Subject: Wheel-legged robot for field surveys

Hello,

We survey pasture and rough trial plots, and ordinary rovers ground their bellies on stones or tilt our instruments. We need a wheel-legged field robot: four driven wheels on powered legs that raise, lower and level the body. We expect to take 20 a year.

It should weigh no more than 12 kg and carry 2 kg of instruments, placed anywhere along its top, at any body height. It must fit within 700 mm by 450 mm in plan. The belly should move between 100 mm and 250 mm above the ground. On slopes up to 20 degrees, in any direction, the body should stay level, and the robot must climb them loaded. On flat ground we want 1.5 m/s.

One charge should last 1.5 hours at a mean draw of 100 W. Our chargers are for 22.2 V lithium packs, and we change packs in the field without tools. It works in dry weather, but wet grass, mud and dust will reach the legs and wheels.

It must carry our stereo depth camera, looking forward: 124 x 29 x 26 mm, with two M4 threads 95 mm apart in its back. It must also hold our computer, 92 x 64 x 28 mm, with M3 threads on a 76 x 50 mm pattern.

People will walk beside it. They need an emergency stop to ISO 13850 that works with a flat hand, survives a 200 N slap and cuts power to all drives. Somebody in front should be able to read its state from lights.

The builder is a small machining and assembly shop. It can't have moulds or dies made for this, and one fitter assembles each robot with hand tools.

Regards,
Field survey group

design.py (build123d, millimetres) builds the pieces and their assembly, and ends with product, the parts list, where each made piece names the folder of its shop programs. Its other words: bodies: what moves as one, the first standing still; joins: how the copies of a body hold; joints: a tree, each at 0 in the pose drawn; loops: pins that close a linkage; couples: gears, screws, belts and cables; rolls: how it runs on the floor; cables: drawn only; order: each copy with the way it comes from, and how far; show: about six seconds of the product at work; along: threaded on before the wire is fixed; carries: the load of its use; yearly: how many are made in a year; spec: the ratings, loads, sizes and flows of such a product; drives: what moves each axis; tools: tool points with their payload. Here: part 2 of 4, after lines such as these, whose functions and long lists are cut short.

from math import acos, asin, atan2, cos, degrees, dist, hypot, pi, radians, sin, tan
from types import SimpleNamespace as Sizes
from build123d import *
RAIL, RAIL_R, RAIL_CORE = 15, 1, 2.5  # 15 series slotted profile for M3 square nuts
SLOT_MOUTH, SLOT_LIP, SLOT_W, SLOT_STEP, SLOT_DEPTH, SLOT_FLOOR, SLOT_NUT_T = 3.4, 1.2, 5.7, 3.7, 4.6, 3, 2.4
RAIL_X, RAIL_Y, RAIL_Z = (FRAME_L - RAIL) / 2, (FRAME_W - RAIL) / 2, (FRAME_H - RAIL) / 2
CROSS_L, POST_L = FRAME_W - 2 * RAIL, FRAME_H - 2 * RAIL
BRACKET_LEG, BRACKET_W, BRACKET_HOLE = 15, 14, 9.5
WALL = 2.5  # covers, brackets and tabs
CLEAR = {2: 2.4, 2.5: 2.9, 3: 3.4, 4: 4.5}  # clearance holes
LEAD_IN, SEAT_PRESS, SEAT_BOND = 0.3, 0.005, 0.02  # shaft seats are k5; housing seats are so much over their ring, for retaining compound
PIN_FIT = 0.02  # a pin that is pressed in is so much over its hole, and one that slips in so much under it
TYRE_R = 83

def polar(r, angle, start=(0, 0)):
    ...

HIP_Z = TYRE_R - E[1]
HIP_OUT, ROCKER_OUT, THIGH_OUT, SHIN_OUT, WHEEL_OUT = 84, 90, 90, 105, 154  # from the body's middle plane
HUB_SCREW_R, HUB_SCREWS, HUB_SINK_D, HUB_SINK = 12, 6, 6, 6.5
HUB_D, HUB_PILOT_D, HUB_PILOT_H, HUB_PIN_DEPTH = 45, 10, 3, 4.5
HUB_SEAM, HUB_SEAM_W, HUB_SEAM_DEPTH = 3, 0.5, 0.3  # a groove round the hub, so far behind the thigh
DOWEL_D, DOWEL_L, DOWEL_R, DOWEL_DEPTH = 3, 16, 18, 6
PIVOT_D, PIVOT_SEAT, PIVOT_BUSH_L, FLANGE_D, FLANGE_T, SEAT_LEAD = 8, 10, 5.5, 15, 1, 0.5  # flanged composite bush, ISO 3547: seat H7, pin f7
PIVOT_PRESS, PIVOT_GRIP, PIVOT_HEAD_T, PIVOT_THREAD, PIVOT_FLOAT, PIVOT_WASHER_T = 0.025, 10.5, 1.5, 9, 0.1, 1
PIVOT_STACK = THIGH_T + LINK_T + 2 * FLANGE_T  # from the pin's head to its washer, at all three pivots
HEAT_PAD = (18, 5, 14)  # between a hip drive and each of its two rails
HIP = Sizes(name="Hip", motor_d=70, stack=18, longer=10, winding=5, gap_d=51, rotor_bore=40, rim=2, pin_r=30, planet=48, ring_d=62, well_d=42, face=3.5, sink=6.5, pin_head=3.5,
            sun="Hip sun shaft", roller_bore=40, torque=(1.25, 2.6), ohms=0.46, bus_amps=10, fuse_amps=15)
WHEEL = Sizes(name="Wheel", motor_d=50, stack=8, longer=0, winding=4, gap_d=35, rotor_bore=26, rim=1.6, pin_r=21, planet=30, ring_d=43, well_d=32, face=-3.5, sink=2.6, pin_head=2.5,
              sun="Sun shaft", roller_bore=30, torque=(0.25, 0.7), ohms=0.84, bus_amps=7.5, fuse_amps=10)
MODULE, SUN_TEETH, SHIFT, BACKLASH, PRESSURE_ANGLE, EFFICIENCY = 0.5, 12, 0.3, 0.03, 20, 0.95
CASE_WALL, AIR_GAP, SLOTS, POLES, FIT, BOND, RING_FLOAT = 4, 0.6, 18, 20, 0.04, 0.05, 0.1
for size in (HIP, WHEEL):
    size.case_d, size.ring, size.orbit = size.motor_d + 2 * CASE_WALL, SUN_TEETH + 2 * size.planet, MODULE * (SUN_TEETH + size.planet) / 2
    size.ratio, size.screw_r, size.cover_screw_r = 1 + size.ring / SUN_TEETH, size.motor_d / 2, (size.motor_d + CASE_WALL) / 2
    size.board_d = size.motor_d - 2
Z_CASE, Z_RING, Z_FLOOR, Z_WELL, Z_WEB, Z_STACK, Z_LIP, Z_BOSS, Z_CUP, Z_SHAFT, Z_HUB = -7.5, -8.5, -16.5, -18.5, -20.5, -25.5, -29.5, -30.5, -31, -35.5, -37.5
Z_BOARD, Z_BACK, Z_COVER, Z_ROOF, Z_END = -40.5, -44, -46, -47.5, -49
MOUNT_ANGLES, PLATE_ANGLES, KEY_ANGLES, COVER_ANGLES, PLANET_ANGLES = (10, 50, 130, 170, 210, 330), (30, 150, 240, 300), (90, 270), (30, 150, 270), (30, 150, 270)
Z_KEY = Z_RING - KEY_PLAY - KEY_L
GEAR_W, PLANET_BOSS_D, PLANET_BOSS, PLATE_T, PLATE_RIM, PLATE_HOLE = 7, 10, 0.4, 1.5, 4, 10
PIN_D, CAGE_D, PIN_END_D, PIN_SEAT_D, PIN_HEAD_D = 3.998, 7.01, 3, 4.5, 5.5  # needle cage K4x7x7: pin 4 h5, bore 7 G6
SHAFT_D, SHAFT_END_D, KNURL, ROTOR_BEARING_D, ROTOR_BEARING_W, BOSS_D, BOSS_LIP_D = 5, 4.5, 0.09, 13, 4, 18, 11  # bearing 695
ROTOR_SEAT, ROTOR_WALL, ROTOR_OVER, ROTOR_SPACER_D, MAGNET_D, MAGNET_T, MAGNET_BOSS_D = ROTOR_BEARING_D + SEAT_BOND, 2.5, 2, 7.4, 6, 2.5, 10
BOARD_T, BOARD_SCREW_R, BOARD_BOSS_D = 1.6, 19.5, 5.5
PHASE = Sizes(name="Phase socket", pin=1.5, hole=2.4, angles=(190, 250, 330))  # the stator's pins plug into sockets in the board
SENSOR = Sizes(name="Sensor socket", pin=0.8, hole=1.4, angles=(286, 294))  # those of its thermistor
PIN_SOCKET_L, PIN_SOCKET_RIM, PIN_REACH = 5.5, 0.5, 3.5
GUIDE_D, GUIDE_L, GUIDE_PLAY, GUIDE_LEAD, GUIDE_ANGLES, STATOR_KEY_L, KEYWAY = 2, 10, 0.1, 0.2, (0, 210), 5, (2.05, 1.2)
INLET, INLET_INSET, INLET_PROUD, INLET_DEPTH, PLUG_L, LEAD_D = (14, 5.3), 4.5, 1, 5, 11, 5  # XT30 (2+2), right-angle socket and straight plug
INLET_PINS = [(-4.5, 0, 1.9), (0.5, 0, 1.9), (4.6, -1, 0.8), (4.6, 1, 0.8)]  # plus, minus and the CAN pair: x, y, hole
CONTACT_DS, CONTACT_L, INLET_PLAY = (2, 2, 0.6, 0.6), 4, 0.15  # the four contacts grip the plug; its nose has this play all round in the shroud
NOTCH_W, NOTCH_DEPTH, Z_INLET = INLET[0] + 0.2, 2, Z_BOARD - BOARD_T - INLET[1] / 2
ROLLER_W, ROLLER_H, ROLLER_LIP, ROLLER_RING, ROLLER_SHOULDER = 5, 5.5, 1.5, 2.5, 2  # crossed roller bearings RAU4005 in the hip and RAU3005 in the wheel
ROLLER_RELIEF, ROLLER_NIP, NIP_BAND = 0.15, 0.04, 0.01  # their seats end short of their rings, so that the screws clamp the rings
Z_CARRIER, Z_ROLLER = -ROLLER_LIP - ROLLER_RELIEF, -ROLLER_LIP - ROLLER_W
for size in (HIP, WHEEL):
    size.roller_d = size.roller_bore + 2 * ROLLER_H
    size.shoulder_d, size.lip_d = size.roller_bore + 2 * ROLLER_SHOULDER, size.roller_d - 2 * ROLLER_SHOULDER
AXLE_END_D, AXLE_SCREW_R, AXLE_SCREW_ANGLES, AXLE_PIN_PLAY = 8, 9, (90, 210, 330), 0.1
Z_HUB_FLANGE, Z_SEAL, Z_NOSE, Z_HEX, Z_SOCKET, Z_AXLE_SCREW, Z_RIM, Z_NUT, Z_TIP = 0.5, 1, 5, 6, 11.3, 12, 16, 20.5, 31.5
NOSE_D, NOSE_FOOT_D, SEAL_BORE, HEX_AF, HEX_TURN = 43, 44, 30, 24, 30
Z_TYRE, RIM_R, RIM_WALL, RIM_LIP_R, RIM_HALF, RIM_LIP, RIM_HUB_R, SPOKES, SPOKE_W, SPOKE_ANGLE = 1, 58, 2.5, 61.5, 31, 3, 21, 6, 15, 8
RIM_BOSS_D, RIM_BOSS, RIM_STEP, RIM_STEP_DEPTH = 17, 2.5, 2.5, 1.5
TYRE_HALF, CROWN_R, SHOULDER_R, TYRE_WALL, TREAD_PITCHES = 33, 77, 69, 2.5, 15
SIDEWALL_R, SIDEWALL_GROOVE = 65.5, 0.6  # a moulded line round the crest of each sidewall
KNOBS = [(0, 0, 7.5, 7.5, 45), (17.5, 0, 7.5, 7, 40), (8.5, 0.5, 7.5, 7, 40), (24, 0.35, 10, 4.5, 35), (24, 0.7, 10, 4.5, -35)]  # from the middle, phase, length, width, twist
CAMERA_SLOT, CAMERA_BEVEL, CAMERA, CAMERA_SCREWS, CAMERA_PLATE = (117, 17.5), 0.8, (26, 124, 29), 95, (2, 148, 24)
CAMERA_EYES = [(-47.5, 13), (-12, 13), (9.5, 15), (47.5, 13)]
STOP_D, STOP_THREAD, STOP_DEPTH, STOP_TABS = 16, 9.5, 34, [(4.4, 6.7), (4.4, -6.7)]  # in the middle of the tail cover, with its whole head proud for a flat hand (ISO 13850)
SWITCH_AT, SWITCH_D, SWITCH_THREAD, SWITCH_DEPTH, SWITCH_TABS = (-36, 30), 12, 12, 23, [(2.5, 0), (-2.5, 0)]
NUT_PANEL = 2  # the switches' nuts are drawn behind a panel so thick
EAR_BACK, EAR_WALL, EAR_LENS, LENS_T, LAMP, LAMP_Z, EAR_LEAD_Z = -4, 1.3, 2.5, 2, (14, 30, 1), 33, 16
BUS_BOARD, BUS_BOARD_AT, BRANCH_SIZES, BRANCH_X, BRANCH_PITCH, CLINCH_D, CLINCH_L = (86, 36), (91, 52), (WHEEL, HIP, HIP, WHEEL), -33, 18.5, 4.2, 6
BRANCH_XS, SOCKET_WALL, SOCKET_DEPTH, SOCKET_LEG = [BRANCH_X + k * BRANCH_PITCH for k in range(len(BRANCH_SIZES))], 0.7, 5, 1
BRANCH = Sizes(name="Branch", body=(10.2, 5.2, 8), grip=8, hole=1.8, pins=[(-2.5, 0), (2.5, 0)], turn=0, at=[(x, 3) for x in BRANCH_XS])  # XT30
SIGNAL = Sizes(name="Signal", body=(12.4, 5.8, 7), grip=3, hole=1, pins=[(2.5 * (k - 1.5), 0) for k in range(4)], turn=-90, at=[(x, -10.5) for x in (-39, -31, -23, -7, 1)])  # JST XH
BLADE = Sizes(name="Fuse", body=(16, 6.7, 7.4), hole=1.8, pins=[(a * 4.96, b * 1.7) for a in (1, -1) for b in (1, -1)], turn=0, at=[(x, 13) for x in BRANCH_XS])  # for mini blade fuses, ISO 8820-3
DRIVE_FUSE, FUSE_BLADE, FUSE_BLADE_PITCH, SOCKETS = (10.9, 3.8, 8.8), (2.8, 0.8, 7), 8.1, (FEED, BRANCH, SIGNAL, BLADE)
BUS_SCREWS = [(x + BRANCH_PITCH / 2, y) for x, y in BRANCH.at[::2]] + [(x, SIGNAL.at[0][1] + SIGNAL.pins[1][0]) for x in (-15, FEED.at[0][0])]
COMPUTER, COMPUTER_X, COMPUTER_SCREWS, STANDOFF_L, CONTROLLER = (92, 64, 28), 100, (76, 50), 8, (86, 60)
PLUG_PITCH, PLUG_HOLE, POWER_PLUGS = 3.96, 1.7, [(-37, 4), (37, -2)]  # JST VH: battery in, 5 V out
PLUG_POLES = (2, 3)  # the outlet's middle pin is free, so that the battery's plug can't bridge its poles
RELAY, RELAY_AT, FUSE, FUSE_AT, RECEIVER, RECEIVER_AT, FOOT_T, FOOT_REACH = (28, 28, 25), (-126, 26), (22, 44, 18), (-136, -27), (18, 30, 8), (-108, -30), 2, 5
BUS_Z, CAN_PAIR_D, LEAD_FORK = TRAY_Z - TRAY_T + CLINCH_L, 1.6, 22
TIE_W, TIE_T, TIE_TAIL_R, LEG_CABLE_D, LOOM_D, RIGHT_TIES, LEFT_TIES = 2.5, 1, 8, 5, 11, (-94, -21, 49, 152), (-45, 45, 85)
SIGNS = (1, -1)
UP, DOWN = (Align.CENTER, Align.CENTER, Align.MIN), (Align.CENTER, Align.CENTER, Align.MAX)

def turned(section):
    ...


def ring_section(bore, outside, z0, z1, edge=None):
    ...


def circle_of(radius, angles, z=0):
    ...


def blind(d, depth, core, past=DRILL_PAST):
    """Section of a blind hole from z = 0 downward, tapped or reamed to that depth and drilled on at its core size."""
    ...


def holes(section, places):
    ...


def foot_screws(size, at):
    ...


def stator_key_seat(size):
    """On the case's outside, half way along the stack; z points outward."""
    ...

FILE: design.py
def planet_plate(size):
    with BuildPart() as part:
        with BuildSketch():
            Circle(size.orbit + PLATE_RIM)
            Circle(PLATE_HOLE / 2, mode=Mode.SUBTRACT)
            with Locations(*circle_of(size.orbit, PLANET_ANGLES)):
                Circle(PIN_END_D / 2, mode=Mode.SUBTRACT)
        extrude(amount=PLATE_T)
    return part.part


def make_hip_planet_plate():
    return planet_plate(HIP)


def make_wheel_planet_plate():
    return planet_plate(WHEEL)


def planet_pin_section(size):
    end, seat, head, top = PIN_END_D + PIN_FIT, PIN_SEAT_D + PIN_FIT, PIN_HEAD_D - PIN_FIT, Z_CARRIER + size.pin_head
    return [(0, Z_FLOOR - PLATE_T), (end, Z_FLOOR - PLATE_T, 0.2), (end, Z_FLOOR), (PIN_D, Z_FLOOR), (PIN_D, Z_RING), (seat, Z_RING + 0.5), (seat, Z_CARRIER), (head, Z_CARRIER), (head, top, LEAD_IN), (0, top)]


def planet_pin(size):
    """Its head stops on the carrier and the planet plate on its shoulder, which leaves the planet 0.2 of end float."""
    with BuildPart() as part:
        revolve(turned(planet_pin_section(size)))
    return part.part


def make_hip_planet_pin():
    return planet_pin(HIP)


def make_wheel_planet_pin():
    return planet_pin(WHEEL)


def clamp_ring_section(size):
    """A fitted spacer: it is faced to the room measured in its own drive, between ring gear and bearing, plus the nip."""
    return ring_section(size.lip_d, size.ring_d - FIT, Z_RING, Z_ROLLER + ROLLER_NIP, LEAD_IN)


def make_clamp_ring():
    with BuildPart() as part:
        revolve(turned(clamp_ring_section(HIP)))
    return part.part


def make_wheel_clamp_ring():
    with BuildPart() as part:
        revolve(turned(clamp_ring_section(WHEEL)))
    return part.part


def carrier_section(size):
    return [(0, Z_CARRIER), (size.roller_bore, Z_CARRIER, LEAD_IN), (size.roller_bore, Z_ROLLER), (size.shoulder_d, Z_ROLLER), (size.shoulder_d, Z_RING), (0, Z_RING)]


def make_carrier():
    with BuildPart() as part:
        revolve(turned(carrier_section(HIP)))
        Hole(4 / 2)  # M4
        with PolarLocations(HUB_SCREW_R, HUB_SCREWS):
            Hole(3 / 2)  # M3
        with Locations(*circle_of(HIP.orbit, PLANET_ANGLES)):
            Hole(PIN_SEAT_D / 2)
    return part.part


HUB_FACE = THIGH_OUT - HIP_OUT + HIP.face


def output_hub_section():
    pilot = HUB_PILOT_D - FIT
    return [(CLEAR[4], HUB_FACE + HUB_PILOT_H), (pilot, HUB_FACE + HUB_PILOT_H, LEAD_IN), (pilot, HUB_FACE), (HUB_D, HUB_FACE, 0.5), (HUB_D, 0.9 - ROLLER_LIP), (HIP.shoulder_d, -ROLLER_LIP), (CLEAR[4], -ROLLER_LIP)]


def make_output_hub():
    """The seal runs on its rim. The heads of the three planet pins centre, clock and drive it."""
    with BuildPart() as part:
        revolve(turned(output_hub_section()))
        revolve(turned(ring_section(HUB_D - 2 * HUB_SEAM_DEPTH, HUB_D, HUB_FACE - HUB_SEAM - HUB_SEAM_W, HUB_FACE - HUB_SEAM)), mode=Mode.SUBTRACT)
        with PolarLocations(HUB_SCREW_R, HUB_SCREWS):
            Hole(CLEAR[3] / 2)
        with Locations((-DOWEL_R, 0)):
            Hole((DOWEL_D - PIN_FIT) / 2)
        seats = [Pos(p) * Rot(180, 0, 0) for p in circle_of(HIP.orbit, PLANET_ANGLES, -ROLLER_LIP)]
        add(holes(blind(PIN_HEAD_D, HUB_PIN_DEPTH, PIN_HEAD_D - 0.2, 0.5), seats), mode=Mode.SUBTRACT)
        with Locations(*seats):
            CounterSinkHole(PIN_HEAD_D / 2, PIN_HEAD_D / 2 + LEAD_IN, 1, 90)
    return part.part


def axle_section():
    end, relief = AXLE_END_D - FIT, Z_NUT - 0.5
    return [(0, Z_TIP), (6, Z_TIP, 0.7), (6, relief + 2), (4.6, relief + 2), (4.6, relief), (end, relief, LEAD_IN), (end, Z_CARRIER), *carrier_section(WHEEL)[1:]]


def make_axle():
    """Its flange is the planet carrier and the bearing's seat; M6 at the tip."""
    with BuildPart() as part:
        revolve(turned(axle_section()))
        with Locations(*circle_of(WHEEL.orbit, PLANET_ANGLES)):
            Hole(PIN_SEAT_D / 2)
        with Locations(*circle_of(AXLE_SCREW_R, AXLE_SCREW_ANGLES)):
            Hole(3 / 2)  # M3
    return part.part


def hex_hub_section():
    corners = HEX_AF / cos(pi / 6) - 1
    return [(AXLE_END_D, -ROLLER_LIP, LEAD_IN), (WHEEL.shoulder_d, -ROLLER_LIP), (WHEEL.shoulder_d, Z_HUB_FLANGE), (SEAL_BORE, Z_HUB_FLANGE), (SEAL_BORE, Z_HEX, 0.5), (corners, Z_HEX), (corners, Z_RIM, 0.5), (AXLE_END_D, Z_RIM)]


def make_hex_hub():
    """24 mm hexagon for 1/5 scale model-car wheels. Three screws draw it on the bearing's inner ring, and the heads of the planet pins drive it."""
    with BuildPart() as part:
        revolve(turned(hex_hub_section()))
        with BuildSketch(Plane.XY.offset(Z_HEX)):
            Circle(SEAL_BORE / 2)
            RegularPolygon((HEX_AF - 0.1) / 2, 6, major_radius=False, rotation=HEX_TURN, mode=Mode.SUBTRACT)
        extrude(amount=Z_RIM - Z_HEX, mode=Mode.SUBTRACT)
        with Locations(*circle_of(AXLE_SCREW_R, AXLE_SCREW_ANGLES, Z_RIM)):
            CounterBoreHole(CLEAR[3] / 2, HUB_SINK_D / 2, Z_RIM - Z_AXLE_SCREW)
        with Locations(*[Pos(p) * Rot(180, 0, 0) for p in circle_of(WHEEL.orbit, PLANET_ANGLES, -ROLLER_LIP)]):
            CounterSinkHole((PIN_HEAD_D + AXLE_PIN_PLAY) / 2, (PIN_HEAD_D + AXLE_PIN_PLAY) / 2 + LEAD_IN, WHEEL.pin_head + 0.5, 90)
    return part.part


# ---- Boards, bare
def inlet_holes(size):
    return [((x, size.board_d / 2 - INLET_INSET + y), d) for x, y, d in INLET_PINS]


def stator_pins(size):
    return [(polar(size.pin_r, angle), kind) for kind in (PHASE, SENSOR) for angle in kind.angles]


def driver_board(size):
    """Coated against damp."""
    with BuildPart() as part:
        with BuildSketch():
            Circle(size.board_d / 2)
            with Locations(*circle_of(BOARD_SCREW_R, COVER_ANGLES)):
                Circle(2.2 / 2, mode=Mode.SUBTRACT)
            for at, d in inlet_holes(size) + [(at, kind.hole) for at, kind in stator_pins(size)]:
                with Locations(at):
                    Circle(d / 2, mode=Mode.SUBTRACT)
        extrude(amount=BOARD_T)
    return part.part


def make_hip_driver_board():
    return driver_board(HIP)


def make_wheel_driver_board():
    return driver_board(WHEEL)


def make_controller_board():
    with BuildPart() as part:
        with BuildSketch():
            Rectangle(*CONTROLLER)
            with GridLocations(*COMPUTER_SCREWS, 2, 2):
                Circle(3.2 / 2, mode=Mode.SUBTRACT)
            with Locations(*[(x, y + k * PLUG_PITCH) for (x, y), poles in zip(POWER_PLUGS, PLUG_POLES) for k in range(poles)]):
                Circle(PLUG_HOLE / 2, mode=Mode.SUBTRACT)
        extrude(amount=BOARD_T)
    return part.part


def make_distribution_board():
    with BuildPart() as part:
        with BuildSketch():
            Rectangle(*BUS_BOARD)
            with Locations(*BUS_SCREWS):
                Circle(3.2 / 2, mode=Mode.SUBTRACT)
            for kind in SOCKETS:
                with Locations(*[Pos(at) * Rot(0, 0, kind.turn) for at in kind.at]), Locations(*kind.pins):
                    Circle(kind.hole / 2, mode=Mode.SUBTRACT)
        extrude(amount=BOARD_T)
    return part.part


def make_lamp_board():
    with BuildPart() as part:
        Box(*LAMP, align=UP)
    return part.part


# ---- Bought units
def plain_ring(bore, outside, width, edge=None):
    with BuildPart() as part:
        revolve(turned(ring_section(bore, outside, 0, width, edge)))
    return part.part


def roller_outer(size):
    return plain_ring(size.roller_d - 2 * ROLLER_RING, size.roller_d, ROLLER_W, ROLLER_RELIEF)


def roller_inner(size):
    return plain_ring(size.roller_bore, size.roller_bore + 2 * ROLLER_RING, ROLLER_W)


def stator_stack(size):
    """The face that seats on the case's shoulder lies on z = 0, and the pins stand at +z."""
    with BuildPart() as part:
        revolve(turned(ring_section(size.gap_d, size.motor_d, 0, size.stack)))
        with PolarLocations(size.gap_d / 2, SLOTS):
            Box(2.4, 1.2, size.stack, align=UP, mode=Mode.SUBTRACT)
        with Locations((0, size.motor_d / 2)):
            Box(KEYWAY[0], 2 * KEYWAY[1], size.stack, align=UP, mode=Mode.SUBTRACT)
    return part.part


def stator_windings(size):
    outer, inner, edge = size.motor_d - 2 * size.rim, size.gap_d + 2.6, 0.3 * size.winding
    with BuildPart() as part:
        for z, way in ((0, -1), (size.stack, 1)):
            end = z + way * size.winding
            revolve(turned([(inner, z), (outer, z), (outer, end, edge), (inner, end, edge)]))
            with Locations((0, 0, end)), PolarLocations((outer + inner) / 4, SLOTS):
                Box((outer - inner) / 2 + 2, 0.5 + size.motor_d / 150, size.winding * 1.5, mode=Mode.SUBTRACT)
        for at, kind in stator_pins(size):
            root, tip = size.stack + size.winding, Z_STACK - Z_BOARD + size.longer + PIN_REACH
            add(holes(turned([(0, root), (kind.pin, root), (kind.pin, tip, kind.pin / 4), (0, tip)]), [at]))
    return part.part


def pin_socket(kind):
    """Its rim lies on the board's underside, at z = 0."""
    body, floor = kind.hole - BOND, PIN_SOCKET_L - PIN_SOCKET_RIM
    with BuildPart() as part:
        revolve(turned([(0, PIN_SOCKET_L), (body, PIN_SOCKET_L, 0.2), (body, 0), (kind.hole + PIN_SOCKET_RIM, 0), (kind.hole + PIN_SOCKET_RIM, -PIN_SOCKET_RIM), (kind.pin, -PIN_SOCKET_RIM, 0.4), (kind.pin, floor), (0, floor)]))
    return part.part


def rotor_ring(size):
    outer = size.gap_d / 2 - AIR_GAP
    with BuildPart() as part:
        revolve(turned(ring_section(size.rotor_bore, 2 * outer, -ROTOR_OVER, size.stack + ROTOR_OVER)))
        with PolarLocations(outer, POLES):
            Box(1.1 * (outer - size.rotor_bore / 2), 0.5, 4 * size.stack, mode=Mode.SUBTRACT)
    return part.part


def make_pivot_bush():
    """Its flange lies on the link's face, at z = 0."""
    bore, seat, end = PIVOT_D + PIN_FIT, PIVOT_SEAT + FIT, FLANGE_T - PIVOT_BUSH_L
    with BuildPart() as part:
        revolve(turned([(bore, FLANGE_T, 0.5), (FLANGE_D, FLANGE_T), (FLANGE_D, 0), (seat, 0), (seat, end, LEAD_IN), (bore, end)]))
    return part.part


def make_heat_pad():
    """Drawn as it lies pressed between the drive and the rail."""
    with BuildPart() as part:
        with Locations((0, POST_L / 2)):
            Box(*HEAT_PAD, align=(Align.CENTER, Align.MAX, Align.CENTER))
        Cylinder(HIP.case_d / 2, RAIL, mode=Mode.SUBTRACT)
    return part.part


def make_rim():
    inner, lip, face, back = RIM_R - RIM_WALL, RIM_HALF - RIM_LIP, Z_NUT - RIM_BOSS - Z_TYRE, Z_SOCKET - Z_TYRE
    with BuildPart() as part:
        with BuildSketch(Plane.XZ):  # the dished disc
            with BuildLine():
                Polyline((inner + 1, lip), (inner + 1, back + 4), (RIM_HUB_R, back), (AXLE_END_D / 2, back), (AXLE_END_D / 2, face), (RIM_HUB_R - 4, face))
                TangentArc((RIM_HUB_R - 4, face), (inner + 1, lip), tangent=(1, 0))
            make_face()
        revolve(axis=Axis.Z)
        with BuildSketch() as windows:
            Circle(inner - 0.2)
            Circle(RIM_HUB_R, mode=Mode.SUBTRACT)
            with PolarLocations(inner, SPOKES):
                Rectangle(2 * inner, SPOKE_W, mode=Mode.SUBTRACT)
            fillet(windows.vertices(), 3.5)
        extrude(amount=RIM_HALF, mode=Mode.SUBTRACT)
        revolve(turned([(2 * inner, -RIM_HALF, 1.5), (2 * RIM_LIP_R, -RIM_HALF, 0.8), (2 * RIM_LIP_R, -lip), (2 * RIM_R, -lip), (2 * RIM_R, lip), (2 * RIM_LIP_R, lip), (2 * RIM_LIP_R, RIM_HALF, 0.8),
                        (2 * (inner + RIM_STEP), RIM_HALF, 0.5), (2 * (inner + RIM_STEP), RIM_HALF - RIM_STEP_DEPTH), (2 * inner, RIM_HALF - RIM_STEP_DEPTH, 0.8)]))
        revolve(turned([(AXLE_END_D, face), (RIM_BOSS_D + 2, face), (RIM_BOSS_D, face + 1), (RIM_BOSS_D, face + RIM_BOSS, 0.5), (AXLE_END_D, face + RIM_BOSS)]))
        with BuildSketch():
            RegularPolygon((HEX_AF + 0.1) / 2, 6, major_radius=False)
        extrude(amount=Z_RIM - Z_TYRE, mode=Mode.SUBTRACT)
    return part.part


def make_tyre():
    bead, shoulder, crown = RIM_HALF - RIM_LIP, TYRE_HALF - 3, CROWN_R - SHOULDER_R
    with BuildPart() as knobs:
        for z, phase, length, width, twist in KNOBS:
            foot, top = CROWN_R - crown * ((z + 5.5) / shoulder) ** 2 - 0.6, TYRE_R - 0.1 - 0.7 * crown * (z / shoulder) ** 2
            for s in {1, -1} if z else {1}:
                for radius, flare in ((foot, 1), (top, -0.5)):
                    with BuildSketch(Plane(Rot(0, 0, phase * 360 / TREAD_PITCHES) * Pos(radius, 0, s * z) * Plane.YZ.location)):
                        Rectangle(length + flare, width + flare, rotation=s * twist)
                loft(ruled=True)
    with BuildPart() as part:
        with BuildSketch(Plane.XZ):
            with BuildLine():
                ThreePointArc((SHOULDER_R, -shoulder), (CROWN_R, 0), (SHOULDER_R, shoulder))
                for s in SIGNS:
                    ThreePointArc((SHOULDER_R, s * shoulder), (SIDEWALL_R, s * TYRE_HALF), (RIM_LIP_R + 0.2, s * RIM_HALF))
                    Polyline((RIM_LIP_R + 0.2, s * RIM_HALF), (RIM_LIP_R + 0.2, s * bead), (RIM_R, s * bead), (RIM_R, s * (bead - 3)), (SHOULDER_R - TYRE_WALL, s * (bead - 3)))
                ThreePointArc((SHOULDER_R - TYRE_WALL, 3 - bead), (CROWN_R - TYRE_WALL, 0), (SHOULDER_R - TYRE_WALL, bead - 3))
            make_face()
            with Locations(*[(SIDEWALL_R - 1, s * TYRE_HALF) for s in SIGNS]):
                Circle(SIDEWALL_GROOVE, mode=Mode.SUBTRACT)
        revolve(axis=Axis.Z)
        with PolarLocations(0, TREAD_PITCHES):
            add(knobs.part)
    return part.part


def make_camera():
    """x from its back to its glass; two M4 at the back."""
    with BuildPart() as part:
        with BuildSketch(Plane.YZ):
            SlotOverall(CAMERA[1], CAMERA[2])
        extrude(amount=CAMERA[0])
        for y, d in CAMERA_EYES:
            with Locations(Plane.YZ.offset(CAMERA[0]) * Pos(y, 0)):
                Cone(d / 2 - 2.5, d / 2, 2.5, align=DOWN, mode=Mode.SUBTRACT)
        with Locations(Plane.YZ):
            with GridLocations(CAMERA_SCREWS, 0, 2, 1):
                Cylinder(4 / 2, 7, align=UP, mode=Mode.SUBTRACT)
            Box(9, 3.4, 6, align=UP, mode=Mode.SUBTRACT)  # USB-C socket
    return part.part


def make_camera_lens():
    with BuildPart() as part:
        revolve(turned([(0, 0), (7.6, 0), (7.6, 1.2), (5, 1.9), (0, 2.1)]))
    return part.part


def block(size, edge):
    with BuildPart() as part:
        Box(*size, align=UP)
        fillet(part.edges(), edge)
    return part.part


def footed(size):
    """A moulded box with a screw foot at each end."""
    with BuildPart() as part:
        Box(*size, align=UP)
        fillet(part.edges().filter_by(Axis.Z), 2)
        with BuildSketch():
            SlotCenterToCenter(size[1] + 2 * FOOT_REACH, 9, rotation=90)
            with Locations(*foot_screws(size, (0, 0))):
                Circle(CLEAR[3] / 2, mode=Mode.SUBTRACT)
        extrude(amount=FOOT_T)
    return part.part


def make_computer():
    with BuildPart() as part:
        Box(*COMPUTER, align=UP)
        fillet(part.edges().filter_by(Axis.Z), 4)
        with Locations((0, 0, COMPUTER[2])), GridLocations(0, 5, 1, 8):
            Box(COMPUTER[0], 2.5, 3, align=DOWN, mode=Mode.SUBTRACT)  # cooling fins
        with Locations((0, 0, 0), (0, 0, COMPUTER[2])), GridLocations(*COMPUTER_SCREWS, 2, 2):
            Cylinder(3 / 2, 16, mode=Mode.SUBTRACT)
    return part.part


def socket_body(kind):
    """It stands on the board, at z = 0, with its legs through it."""
    with BuildPart() as part:
        Box(*kind.body, align=UP)
        with Locations(*kind.pins):
            Cylinder((kind.hole - 0.1) / 2, BOARD_T + SOCKET_LEG, align=DOWN)
    return part.part


def upright_socket(kind):
    body = socket_body(kind)
    with BuildPart() as part:
        add(body)
        extrude(Pos(0, 0, kind.body[2]) * keyed(kind.body, SOCKET_WALL), SOCKET_DEPTH, dir=(0, 0, -1), mode=Mode.SUBTRACT)
    return part.part


def upright_plug(kind):
    """Its grip stands on the socket's mouth, at z = 0."""
    with BuildPart() as part:
        Box(kind.body[0] - SOCKET_WALL, kind.body[1] - SOCKET_WALL, kind.grip, align=UP)
        fillet(part.edges().filter_by(Axis.Z), 0.8)
        extrude(keyed(kind.body, SOCKET_WALL + PIN_FIT), SOCKET_DEPTH - 0.2, dir=(0, 0, -1))
    return part.part


def make_fuse_socket():
    body = socket_body(BLADE)
    with BuildPart() as part:
        add(body)
        with Locations((0, 0, BLADE.body[2])), GridLocations(FUSE_BLADE_PITCH, 0, 2, 1):
            Box(*FUSE_BLADE, align=DOWN, mode=Mode.SUBTRACT)
    return part.part


def blade_fuse():
    with BuildPart() as part:
        Box(*DRIVE_FUSE, align=UP)
        fillet(part.edges().filter_by(Axis.Z), 0.8)
        with GridLocations(FUSE_BLADE_PITCH, 0, 2, 1):
            Box(FUSE_BLADE[0] - PIN_FIT, FUSE_BLADE[1] - PIN_FIT, FUSE_BLADE[2] - 0.2, align=DOWN)
    return part.part


def make_power_plug():
    with BuildPart() as part:
        with BuildSketch(Plane.YZ) as section:
            Rectangle(15.5, 8.2, align=(Align.CENTER, Align.MIN))
            chamfer(section.vertices().group_by(Axis.X)[-1], 2.4)  # its key
        extrude(amount=8, both=True)
    return part.part


def keyed(body, inset):
    """The section of a plug's nose."""
    with BuildSketch() as section:
        Rectangle(body[0] - 2 * inset, body[1] - 2 * inset)
        chamfer(section.vertices().group_by(Axis.X)[-1], 1)
    return section.sketch


def contacts(start):
    """The drive socket's pins, from that place toward +y: plus, minus and the CAN pair."""
    return [start * Pos(x, 0, z) * Rot(-90, 0, 0) * Solid.make_cylinder(d / 2, CONTACT_L) for (x, z, _), d in zip(INLET_PINS, CONTACT_DS)]


def make_drive_socket():
    """It lies on the board, with its power pins on y = 0 and its mouth toward +y."""
    mouth = (HIP.case_d - HIP.board_d) / 2 + INLET_INSET + INLET_PROUD
    with BuildPart() as part:
        with Locations((0, -2)):
            Box(INLET[0], mouth + 2, INLET[1], align=(Align.CENTER, Align.MIN, Align.MIN))
        extrude(Pos(0, mouth, INLET[1] / 2) * (Plane.XZ * keyed(INLET, SOCKET_WALL)), INLET_DEPTH, dir=(0, -1, 0), mode=Mode.SUBTRACT)
        add(contacts(Pos(0, mouth - INLET_DEPTH, INLET[1] / 2)))
        for x, y, d in INLET_PINS:
            with Locations((x, y)):
                Cylinder((d - 0.1) / 2, BOARD_T + 0.6, align=DOWN)
    return part.part


def make_drive_plug():
    with BuildPart() as part:
        Box(INLET[0], PLUG_L, INLET[1], align=(Align.CENTER, Align.MIN, Align.CENTER))
        fillet(part.edges().filter_by(Axis.Y), 1)
        extrude(Plane.XZ * keyed(INLET, SOCKET_WALL + INLET_PLAY), INLET_DEPTH - 0.2, dir=(0, -1, 0))
        add(contacts(Pos(0, 0.2 - INLET_DEPTH)), mode=Mode.SUBTRACT)
    return part.part


def make_stop_button():
    """The panel's front lies on z = 0, for both switches and all their parts."""
    with BuildPart() as part:
        revolve(turned([(0, -STOP_THREAD), (STOP_D, -STOP_THREAD), (STOP_D, 0), (20, 0), (20, 5), (13.4, 5), (13.4, 0), (0, 0)]))
        fillet(part.edges().group_by(Axis.Z)[-1].sort_by(SortBy.RADIUS)[-1], 1.2)
    return part.part


def make_stop_button_head():
    with BuildPart() as part:
        revolve(turned([(0, 4.2), (13.1, 4.2), (13.1, 13), (30, 13), (30, 27), (0, 27)]))
        fillet(part.edges().group_by(Axis.Z)[-1], 7)
        fillet(part.edges().filter_by(GeomType.CIRCLE).filter_by_position(Axis.Z, 12, 14).sort_by(SortBy.RADIUS)[-1], 1.5)
    return part.part


def make_stop_button_nut():
    with BuildPart() as part:
        revolve(turned(ring_section(STOP_D, 20, -NUT_PANEL - 4, -NUT_PANEL)))
        with PolarLocations(10, 12):
            Hole(1)
    return part.part


def make_stop_button_contacts():
    with BuildPart() as part:
        with Locations((0, 0, -STOP_THREAD)):
            Box(20, 20, 6, align=DOWN)
            fillet(part.edges().filter_by(Axis.Z), 2)
            with GridLocations(2 * STOP_TABS[0][0], 0, 2, 1):
                Box(8.5, 17.8, STOP_DEPTH - 6 - STOP_THREAD, align=DOWN)
                with GridLocations(0, 2 * STOP_TABS[0][1], 1, 2):
                    Box(2.8, 0.5, STOP_DEPTH - STOP_THREAD, align=DOWN)
    return part.part


def make_main_switch():
    with BuildPart() as part:
        revolve(turned([(0, 5 - SWITCH_DEPTH), (10, 5 - SWITCH_DEPTH), (10, -SWITCH_THREAD), (SWITCH_D, -SWITCH_THREAD), (SWITCH_D, 0), (14, 0), (14, 1.5, 0.8), (9.2, 1.5), (9.2, -2.6), (0, -2.6)]))
        with Locations(*[(*tab, -SWITCH_THREAD) for tab in SWITCH_TABS]):
            Box(0.5, 2.2, SWITCH_DEPTH - SWITCH_THREAD, align=DOWN)
    return part.part


def make_main_switch_button():
    with BuildPart() as part:
        revolve(turned([(0, -1), (9, -1), (9, 1.8, 0.15), (0, 1.8)]))
    return part.part


def hexagon(af, bore, height, z=0):
    with BuildPart() as part:
        with BuildSketch(Plane.XY.offset(z)):
            RegularPolygon(af / 2, 6, major_radius=False)
            Circle(bore / 2, mode=Mode.SUBTRACT)
        extrude(amount=height)
    return part.part


def make_standoff():
    with BuildPart() as part:
        revolve(turned([(0, -6), (3, -6, 0.3), (3, -0.75), (2.35, -0.75), (2.35, 0), (6.5, 0, 0.45), (6.5, STANDOFF_L, 0.45), (3, STANDOFF_L), (3, STANDOFF_L - 6), (0, STANDOFF_L - 6)]))
        with BuildSketch():
            RegularPolygon(5.5 / 2, 6, major_radius=False, rotation=30)
        extrude(amount=STANDOFF_L, both=True, mode=Mode.INTERSECT)
    return part.part


def lock_nut(d, af, hexagon_h, height):
    with BuildPart() as part:
        with BuildSketch():
            RegularPolygon(af / 2, 6, major_radius=False)
        extrude(amount=hexagon_h)
        revolve(turned([(0, hexagon_h), (af - 0.6, hexagon_h), (af - 0.6, height, 0.7), (0, height)]))
        Hole(d / 2)
    return part.part


def make_slot_nut():
    with BuildPart() as part:
        Box(5.5, 5.5, SLOT_NUT_T, align=DOWN)
        Hole(3 / 2)
    return part.part


def loop(across, high, width, thick, corner, head=False, tail=False):
    """A strap or tie round a section of that size, in the x-y plane."""
    with BuildPart() as part:
        with BuildSketch():
            RectangleRounded(across + 2 * thick, high + 2 * thick, corner + thick)
            RectangleRounded(across, high, corner, mode=Mode.SUBTRACT)
            if tail:
                SlotArc(Edge.make_circle(TIE_TAIL_R, Plane((across / 2 - 2.5 - TIE_TAIL_R, -high / 2 - 2)), -130, 0), thick)
        extrude(amount=width / 2, both=True)
        if head:
            with Locations(Pos(across / 2 - 2.5, -high / 2 - 1.8) * Rot(0, 0, 90) if tail else Pos(across / 2 + 1.8, high / 2 - 2.5)):
                Box(3.6, 4.5, 4.5)
    return part.part


HEADS = {("ISO4762", 2): (3.8, 2, 1.5), ("ISO4762", 2.5): (4.5, 2.5, 2), ("ISO4762", 3): (5.5, 3, 2.5), ("ISO7380", 3): (5.7, 1.65, 2), ("ISO7380", 4): (7.6, 2.2, 2.5), ("ISO7380", 5): (9.5, 2.75, 3)}


def screw(standard, d, length):
    across, high, key = HEADS[standard, d]
    head = [(across, high, d / 10)] if standard == "ISO4762" else [(across, 0.25), (0.85 * across, 0.55 * high), (0.5 * across, high)]
    with BuildPart() as part:
        revolve(turned([(0, -length), (d, -length, d / 10), (d, 0), (across, 0), *head, (0, high)]))
        with BuildSketch(Plane.XY.offset(high)):
            RegularPolygon(key / 2, 6, major_radius=False)
        extrude(amount=-0.55 * high, mode=Mode.SUBTRACT)
    return part.part


def dowel(d, length):
    return plain_ring(0, d, length, d / 10)


# ---- Where each copy stands, what it moves with, and how it goes in
BODY, FLIP = Pos(0, 0, HIP_Z) * Rot(0, 0, -90), Rot(180, 0, 0)  # the nose points to -y
PLACES, BODIES, NUTS = {}, {"frame": []}, {}
JOINS, JOINTS, LOOPS, COUPLES, DRIVES, WHEELS, CABLES = [], [], [], [], [], [], []
TAB_SCREW_NAME = "Button screw M3x6"  # every screw that has no lock nut is set with medium thread locker


def put(piece, place, body="frame"):
    PLACES.setdefault(piece, []).append(place)
    BODIES.setdefault(body, []).append(name := f"{piece}-{len(PLACES[piece])}")
    return name


def spot(place, *point):
    return [round(v, 3) for v in (place * Pos(*point)).position]


def way(place, *direction):
    return [round(v, 5) for v in ((place * Pos(*direction)).position - place.position).normalized()]


def step(copies, place, z, travel):
    """These copies come in along the z axis of that place, from its plus or minus side."""
    return {"put": [copies] if isinstance(copies, str) else list(copies), "from": way(place, 0, 0, z), "travel": travel}


def facing(origin, z_dir, x_dir):
    return BODY * Plane(origin, x_dir, z_dir).location

def slot_screw(rail_copy, surface, grip, piece=TAB_SCREW_NAME):
    """An M3 screw through a piece so thick, into a square nut in the rail's slot."""
    NUTS[rail_copy].append(put("Slot nut", surface * Pos(0, 0, -SLOT_LIP)))
    return put(piece, surface * Pos(0, 0, grip))


def hinge(name, on, moves, place, limits=None, sense=1):
    JOINTS.append({"name": name, "type": "hinge", "on": on, "moves": moves, "at": spot(place, 0, 0, 0), "axis": way(place, 0, 0, sense), **({"range": limits} if limits else {})})


def cable(d, finish, *points):
    """Each point: body, its place, the point there, and the way the cable runs."""
    CABLES.append({"d": d, "finish": finish, "through": [[body, spot(place, *at), way(place, *along)] for body, place, at, along in points]})


def in_body(*points):
    return [("frame", BODY, at, along) for at, along in points]


X, Y, Z = Vector(1, 0, 0), Vector(0, 1, 0), Vector(0, 0, 1)
RAIL_PLACES = {**{("Long rail", s, t): BODY * Pos(0, s * RAIL_Y, t * RAIL_Z) * Rot(0, 90, 0) for t in (-1, 1) for s in SIGNS},
               **{("Cross rail", e, t): BODY * Pos(e * RAIL_X, 0, t * RAIL_Z) * Rot(90, 0, 0) for t in (-1, 1) for e in SIGNS},
               **{("Post", e, s): BODY * Pos(e * RAIL_X, s * RAIL_Y, 0) for e in SIGNS for s in SIGNS}}
RAILS = {key: put(key[0], place) for key, place in RAIL_PLACES.items()}
NUTS.update({name: [] for name in RAILS.values()})


def corner(origin, a, b, rail_a, rail_b):
    """A bracket between the rail that runs along a and the one that runs along b."""
    bracket = put("Corner bracket", facing(origin, a.cross(b), a))
    seats = facing(origin + a * BRACKET_HOLE, b, a), facing(origin + b * BRACKET_HOLE, a, b)
    return [{"put": [bracket], "from": way(BODY, *(a + b)), "travel": 15}] + [step(slot_screw(rail_copy, seat, WALL), seat, 1, 25) for rail_copy, seat in zip((rail_a, rail_b), seats)]


def flat_corners(t):
    return [s for e in SIGNS for k in SIGNS for s in corner(Vector(e * (RAIL_X - RAIL / 2), k * CROSS_L / 2, t * RAIL_Z), X * -e, Y * -k, RAILS["Long rail", k, t], RAILS["Cross rail", e, t])]


def post_corners(t):
    return [s for e in SIGNS for k in SIGNS for s in corner(Vector(e * RAIL_X, k * CROSS_L / 2, t * POST_L / 2), Z * -t, Y * -k, RAILS["Post", e, k], RAILS["Cross rail", e, t])]


def bearing(name, place, outer_body, inner_body):
    return [put(f"{name} outer", place, outer_body), put(f"{name} inner", place, inner_body)]


def drive(size, joint, place, fixed, output, turn, sense):
    """Motor, gear stage, board and cover of one drive. Its carrier stands at that turn. Gives its groups, its steps, those that load the carrier, and its plug."""
    kind, rotor_body, carrier, rear = size.name, f"{joint} rotor", place * Rot(0, 0, turn), place * Pos(0, 0, -size.longer)
    spun = place * Rot(0, 0, 180 / SUN_TEETH + size.ratio * (turn + PLANET_ANGLES[0]))
    case_copy, ring = put(f"{kind} case", place, fixed), put(f"{kind} ring gear", place, fixed)
    stator = [put(f"{kind} stator {part}", place * Pos(0, 0, Z_STACK) * Rot(0, 180, 0), fixed) for part in ("stack", "windings")]  # slid on to its key, and bonded
    stator_key = put("Stator key", place * stator_key_seat(size) * FLIP, fixed)
    guides = [put("Cover dowel", rear * Pos(p), fixed) for p in circle_of(size.cover_screw_r, GUIDE_ANGLES, Z_BACK - GUIDE_L / 2)]
    first, second = (bearing("Rotor bearing", place * Pos(0, 0, z), fixed, rotor_body) for z in (Z_LIP, Z_WELL - ROTOR_BEARING_W))
    sleeve, spacer = put("Bearing sleeve", place * Pos(0, 0, Z_LIP + ROTOR_BEARING_W), rotor_body), put("Rotor spacer", place * Pos(0, 0, Z_CUP), rotor_body)
    sun, hub = put(size.sun, spun, rotor_body), put(f"{kind} rotor hub", spun, rotor_body)
    rotor, magnet = put(f"{kind} rotor", spun * Pos(0, 0, Z_STACK) * FLIP, rotor_body), put("Encoder magnet", spun * Pos(0, 0, Z_SHAFT - size.longer - MAGNET_T), rotor_body)
    keys = [put("Ring key", place * Pos(p), fixed) for p in circle_of(size.ring_d / 2, KEY_ANGLES, Z_KEY)]
    pins = [put(f"{kind} planet pin", carrier * Pos(p), output) for p in circle_of(size.orbit, PLANET_ANGLES)]
    plate = put(f"{kind} planet plate", carrier * Pos(0, 0, Z_FLOOR - PLATE_T), output)
    hinge(rotor_body, fixed, rotor_body, place * Pos(0, 0, Z_LIP + ROTOR_BEARING_W), sense=sense)
    planets, cages = [], []
    for k, angle in enumerate(PLANET_ANGLES):
        name = f"{joint} planet {k + 1}"
        seat = carrier * Rot(0, 0, angle) * Pos(size.orbit, 0, (Z_RING + Z_FLOOR) / 2) * Rot(0, 0, -(turn + angle) * size.ring / size.planet)
        planets.append(put(f"{kind} planet", seat, name))
        cages.append(put("Needle cage", seat * Pos(0, 0, -GEAR_W / 2), name))
        hinge(name, output, name, seat, sense=sense)
        COUPLES.append({"follows": name, "drive": joint, "ratio": -size.ring / size.planet, "between": [planets[-1], ring], "planet": True})
    COUPLES.append({"follows": rotor_body, "drive": joint, "ratio": size.ratio, "between": [sun, planets[0]], "planet": True})
    board_place, plug_place = rear * Pos(0, 0, Z_BOARD) * Rot(0, 180, 0), rear * Pos(0, size.case_d / 2 + INLET_PROUD, Z_INLET) * Rot(0, 180, 0)
    cover, board = put(f"{kind} cover", rear, fixed), put(f"{kind} driver board", board_place, fixed)
    sockets = [put(which.name, board_place * Pos(at), fixed) for at, which in stator_pins(size)]
    inlet, plug = put("Drive socket", board_place * Pos(0, size.board_d / 2 - INLET_INSET, BOARD_T), fixed), put("Drive plug", plug_place, fixed)
    board_screws = [put("Cap screw M2x6", rear * Pos(p), fixed) for p in circle_of(BOARD_SCREW_R, COVER_ANGLES, Z_BOARD)]
    cover_screws = [put("Cap screw M2x6", rear * Pos(p) * FLIP, fixed) for p in circle_of(size.cover_screw_r, COVER_ANGLES, Z_COVER)]
    plate_screws = [put(f"Cap screw M2.5x{10 if size is HIP else 6}", place * Pos(p), fixed) for p in circle_of(size.screw_r, PLATE_ANGLES, size.face - size.sink)]
    JOINS.extend([[stator[0], case_copy, "glue"], [rotor, hub, "glue"], [magnet, hub, "glue"], [sun, hub, "press"], *[[pin, plate, "press"] for pin in pins], *[[pin, case_copy, "glue"] for pin in (stator_key, *guides)],
                  *[[pair[0], case_copy, "glue"] for pair in (first, second)], *[[pair[1], sun, "press"] for pair in (first, second)],  # the sun's end is knurled; outer rings, stator key and cover dowels are set in retaining compound
                  *[[socket, board, "solder"] for socket in (*sockets, inlet)], [plug, inlet, "press"]])
    rated, peak = (round(t * size.ratio * EFFICIENCY, 1) for t in size.torque)
    DRIVES.append({"joint": joint, "by": [stator[0], rotor], "rated": rated, "peak": peak, "speed": 600 if size is HIP else 1320, "brake": False})
    groups = [{"group": f"{joint} sun", "steps": [{"put": [sun]}, step(second, place, -1, 20), step(sleeve, place, -1, 20), step(first, place, -1, 20)]},  # pressed on by their inner rings
              {"group": f"{joint} board", "steps": [{"put": [board]}, step(sockets, place, 1, 8), step(inlet, place, -1, 8)]},
              {"group": f"{joint} cover", "steps": [{"put": [cover]}, step(f"@{joint} board", place, 1, 10), step(board_screws, place, 1, 10)]}]
    steps = [{"put": [case_copy]}, step(stator_key, place * stator_key_seat(size), 1, 8), step(guides, place, -1, 8), step(stator, place, -1, 45),
             step(f"@{joint} sun", place, 1, 35 + size.longer), step(spacer, place, -1, 30), step(hub, place, -1, 40), step(rotor, place, -1, 40), step(magnet, place, -1, 15),
             step(ring, place, 1, 15), step(keys, place, 1, 15),  # gears, cages and rollers are packed with lithium grease, NLGI 2
             step(f"@{joint} output", place, 1, 20), step(plate_screws, place, 1, 15), step(f"@{joint} cover", place, -1, 15), step(cover_screws, place, -1, 10)]
    loading = [step(pins, place, 1, 25), step(cages, place, -1, 15), step(planets, place, -1, 15), step(plate, place, -1, 10)]
    return Sizes(groups=groups, steps=steps, loading=loading, pins=pins, case=case_copy, plug=plug, plug_place=plug_place)


def pivot(name, top, thick, link, link_body, holder, pin_body):
    """A link so thick, whose outer face lies at that place, turns by two flanged bushes on a pin that is pressed into the holder."""
    bottom, end = top * Pos(0, 0, -thick) * FLIP, top * Pos(0, 0, FLANGE_T + PIVOT_FLOAT)
    bushes = [(put("Pivot bush", face, link_body), face) for face in (bottom, top)]
    pin = put("Pivot pin", top * Pos(0, 0, FLANGE_T - PIVOT_STACK), pin_body)
    washer, keeper = put("Pivot washer", end, pin_body), put("Button screw M5x8", end * Pos(0, 0, PIVOT_WASHER_T), pin_body)
    JOINS.extend([[pin, holder, "press"], *[[bush, link, "press"] for bush, _ in bushes]])
    return Sizes(bushes=[step(bush, face, 1, 10) for bush, face in bushes], pin=step(pin, top, -1, 32),
                 group={"group": f"{name} screw", "steps": [{"put": [keeper]}, step(washer, top, -1, 10)]}, closing=step(f"@{name} screw", top, 1, 12))


def plug_top(kind, side, k=0):
    """Where a lead leaves the k-th plug of that kind on one side's distribution board."""
    return Vector(BUS_BOARD_AT[0] + kind.at[k][0], side * BUS_BOARD_AT[1] + kind.at[k][1], BUS_Z + BOARD_T + kind.body[2] + kind.grip)


def branch(side, k, fork=None):
    """The first points of the k-th drive's lead. Its power cores come up from their plug, and at the fork its CAN pair joins them from a signal plug."""
    start = plug_top(BRANCH, side, k)
    fork = fork or (start + Z * LEAD_FORK, Z)
    cable(CAN_PAIR_D, "black silicone", *in_body((plug_top(SIGNAL, side, k + (k > 1)), Z), fork))
    return [(start, Z), fork]
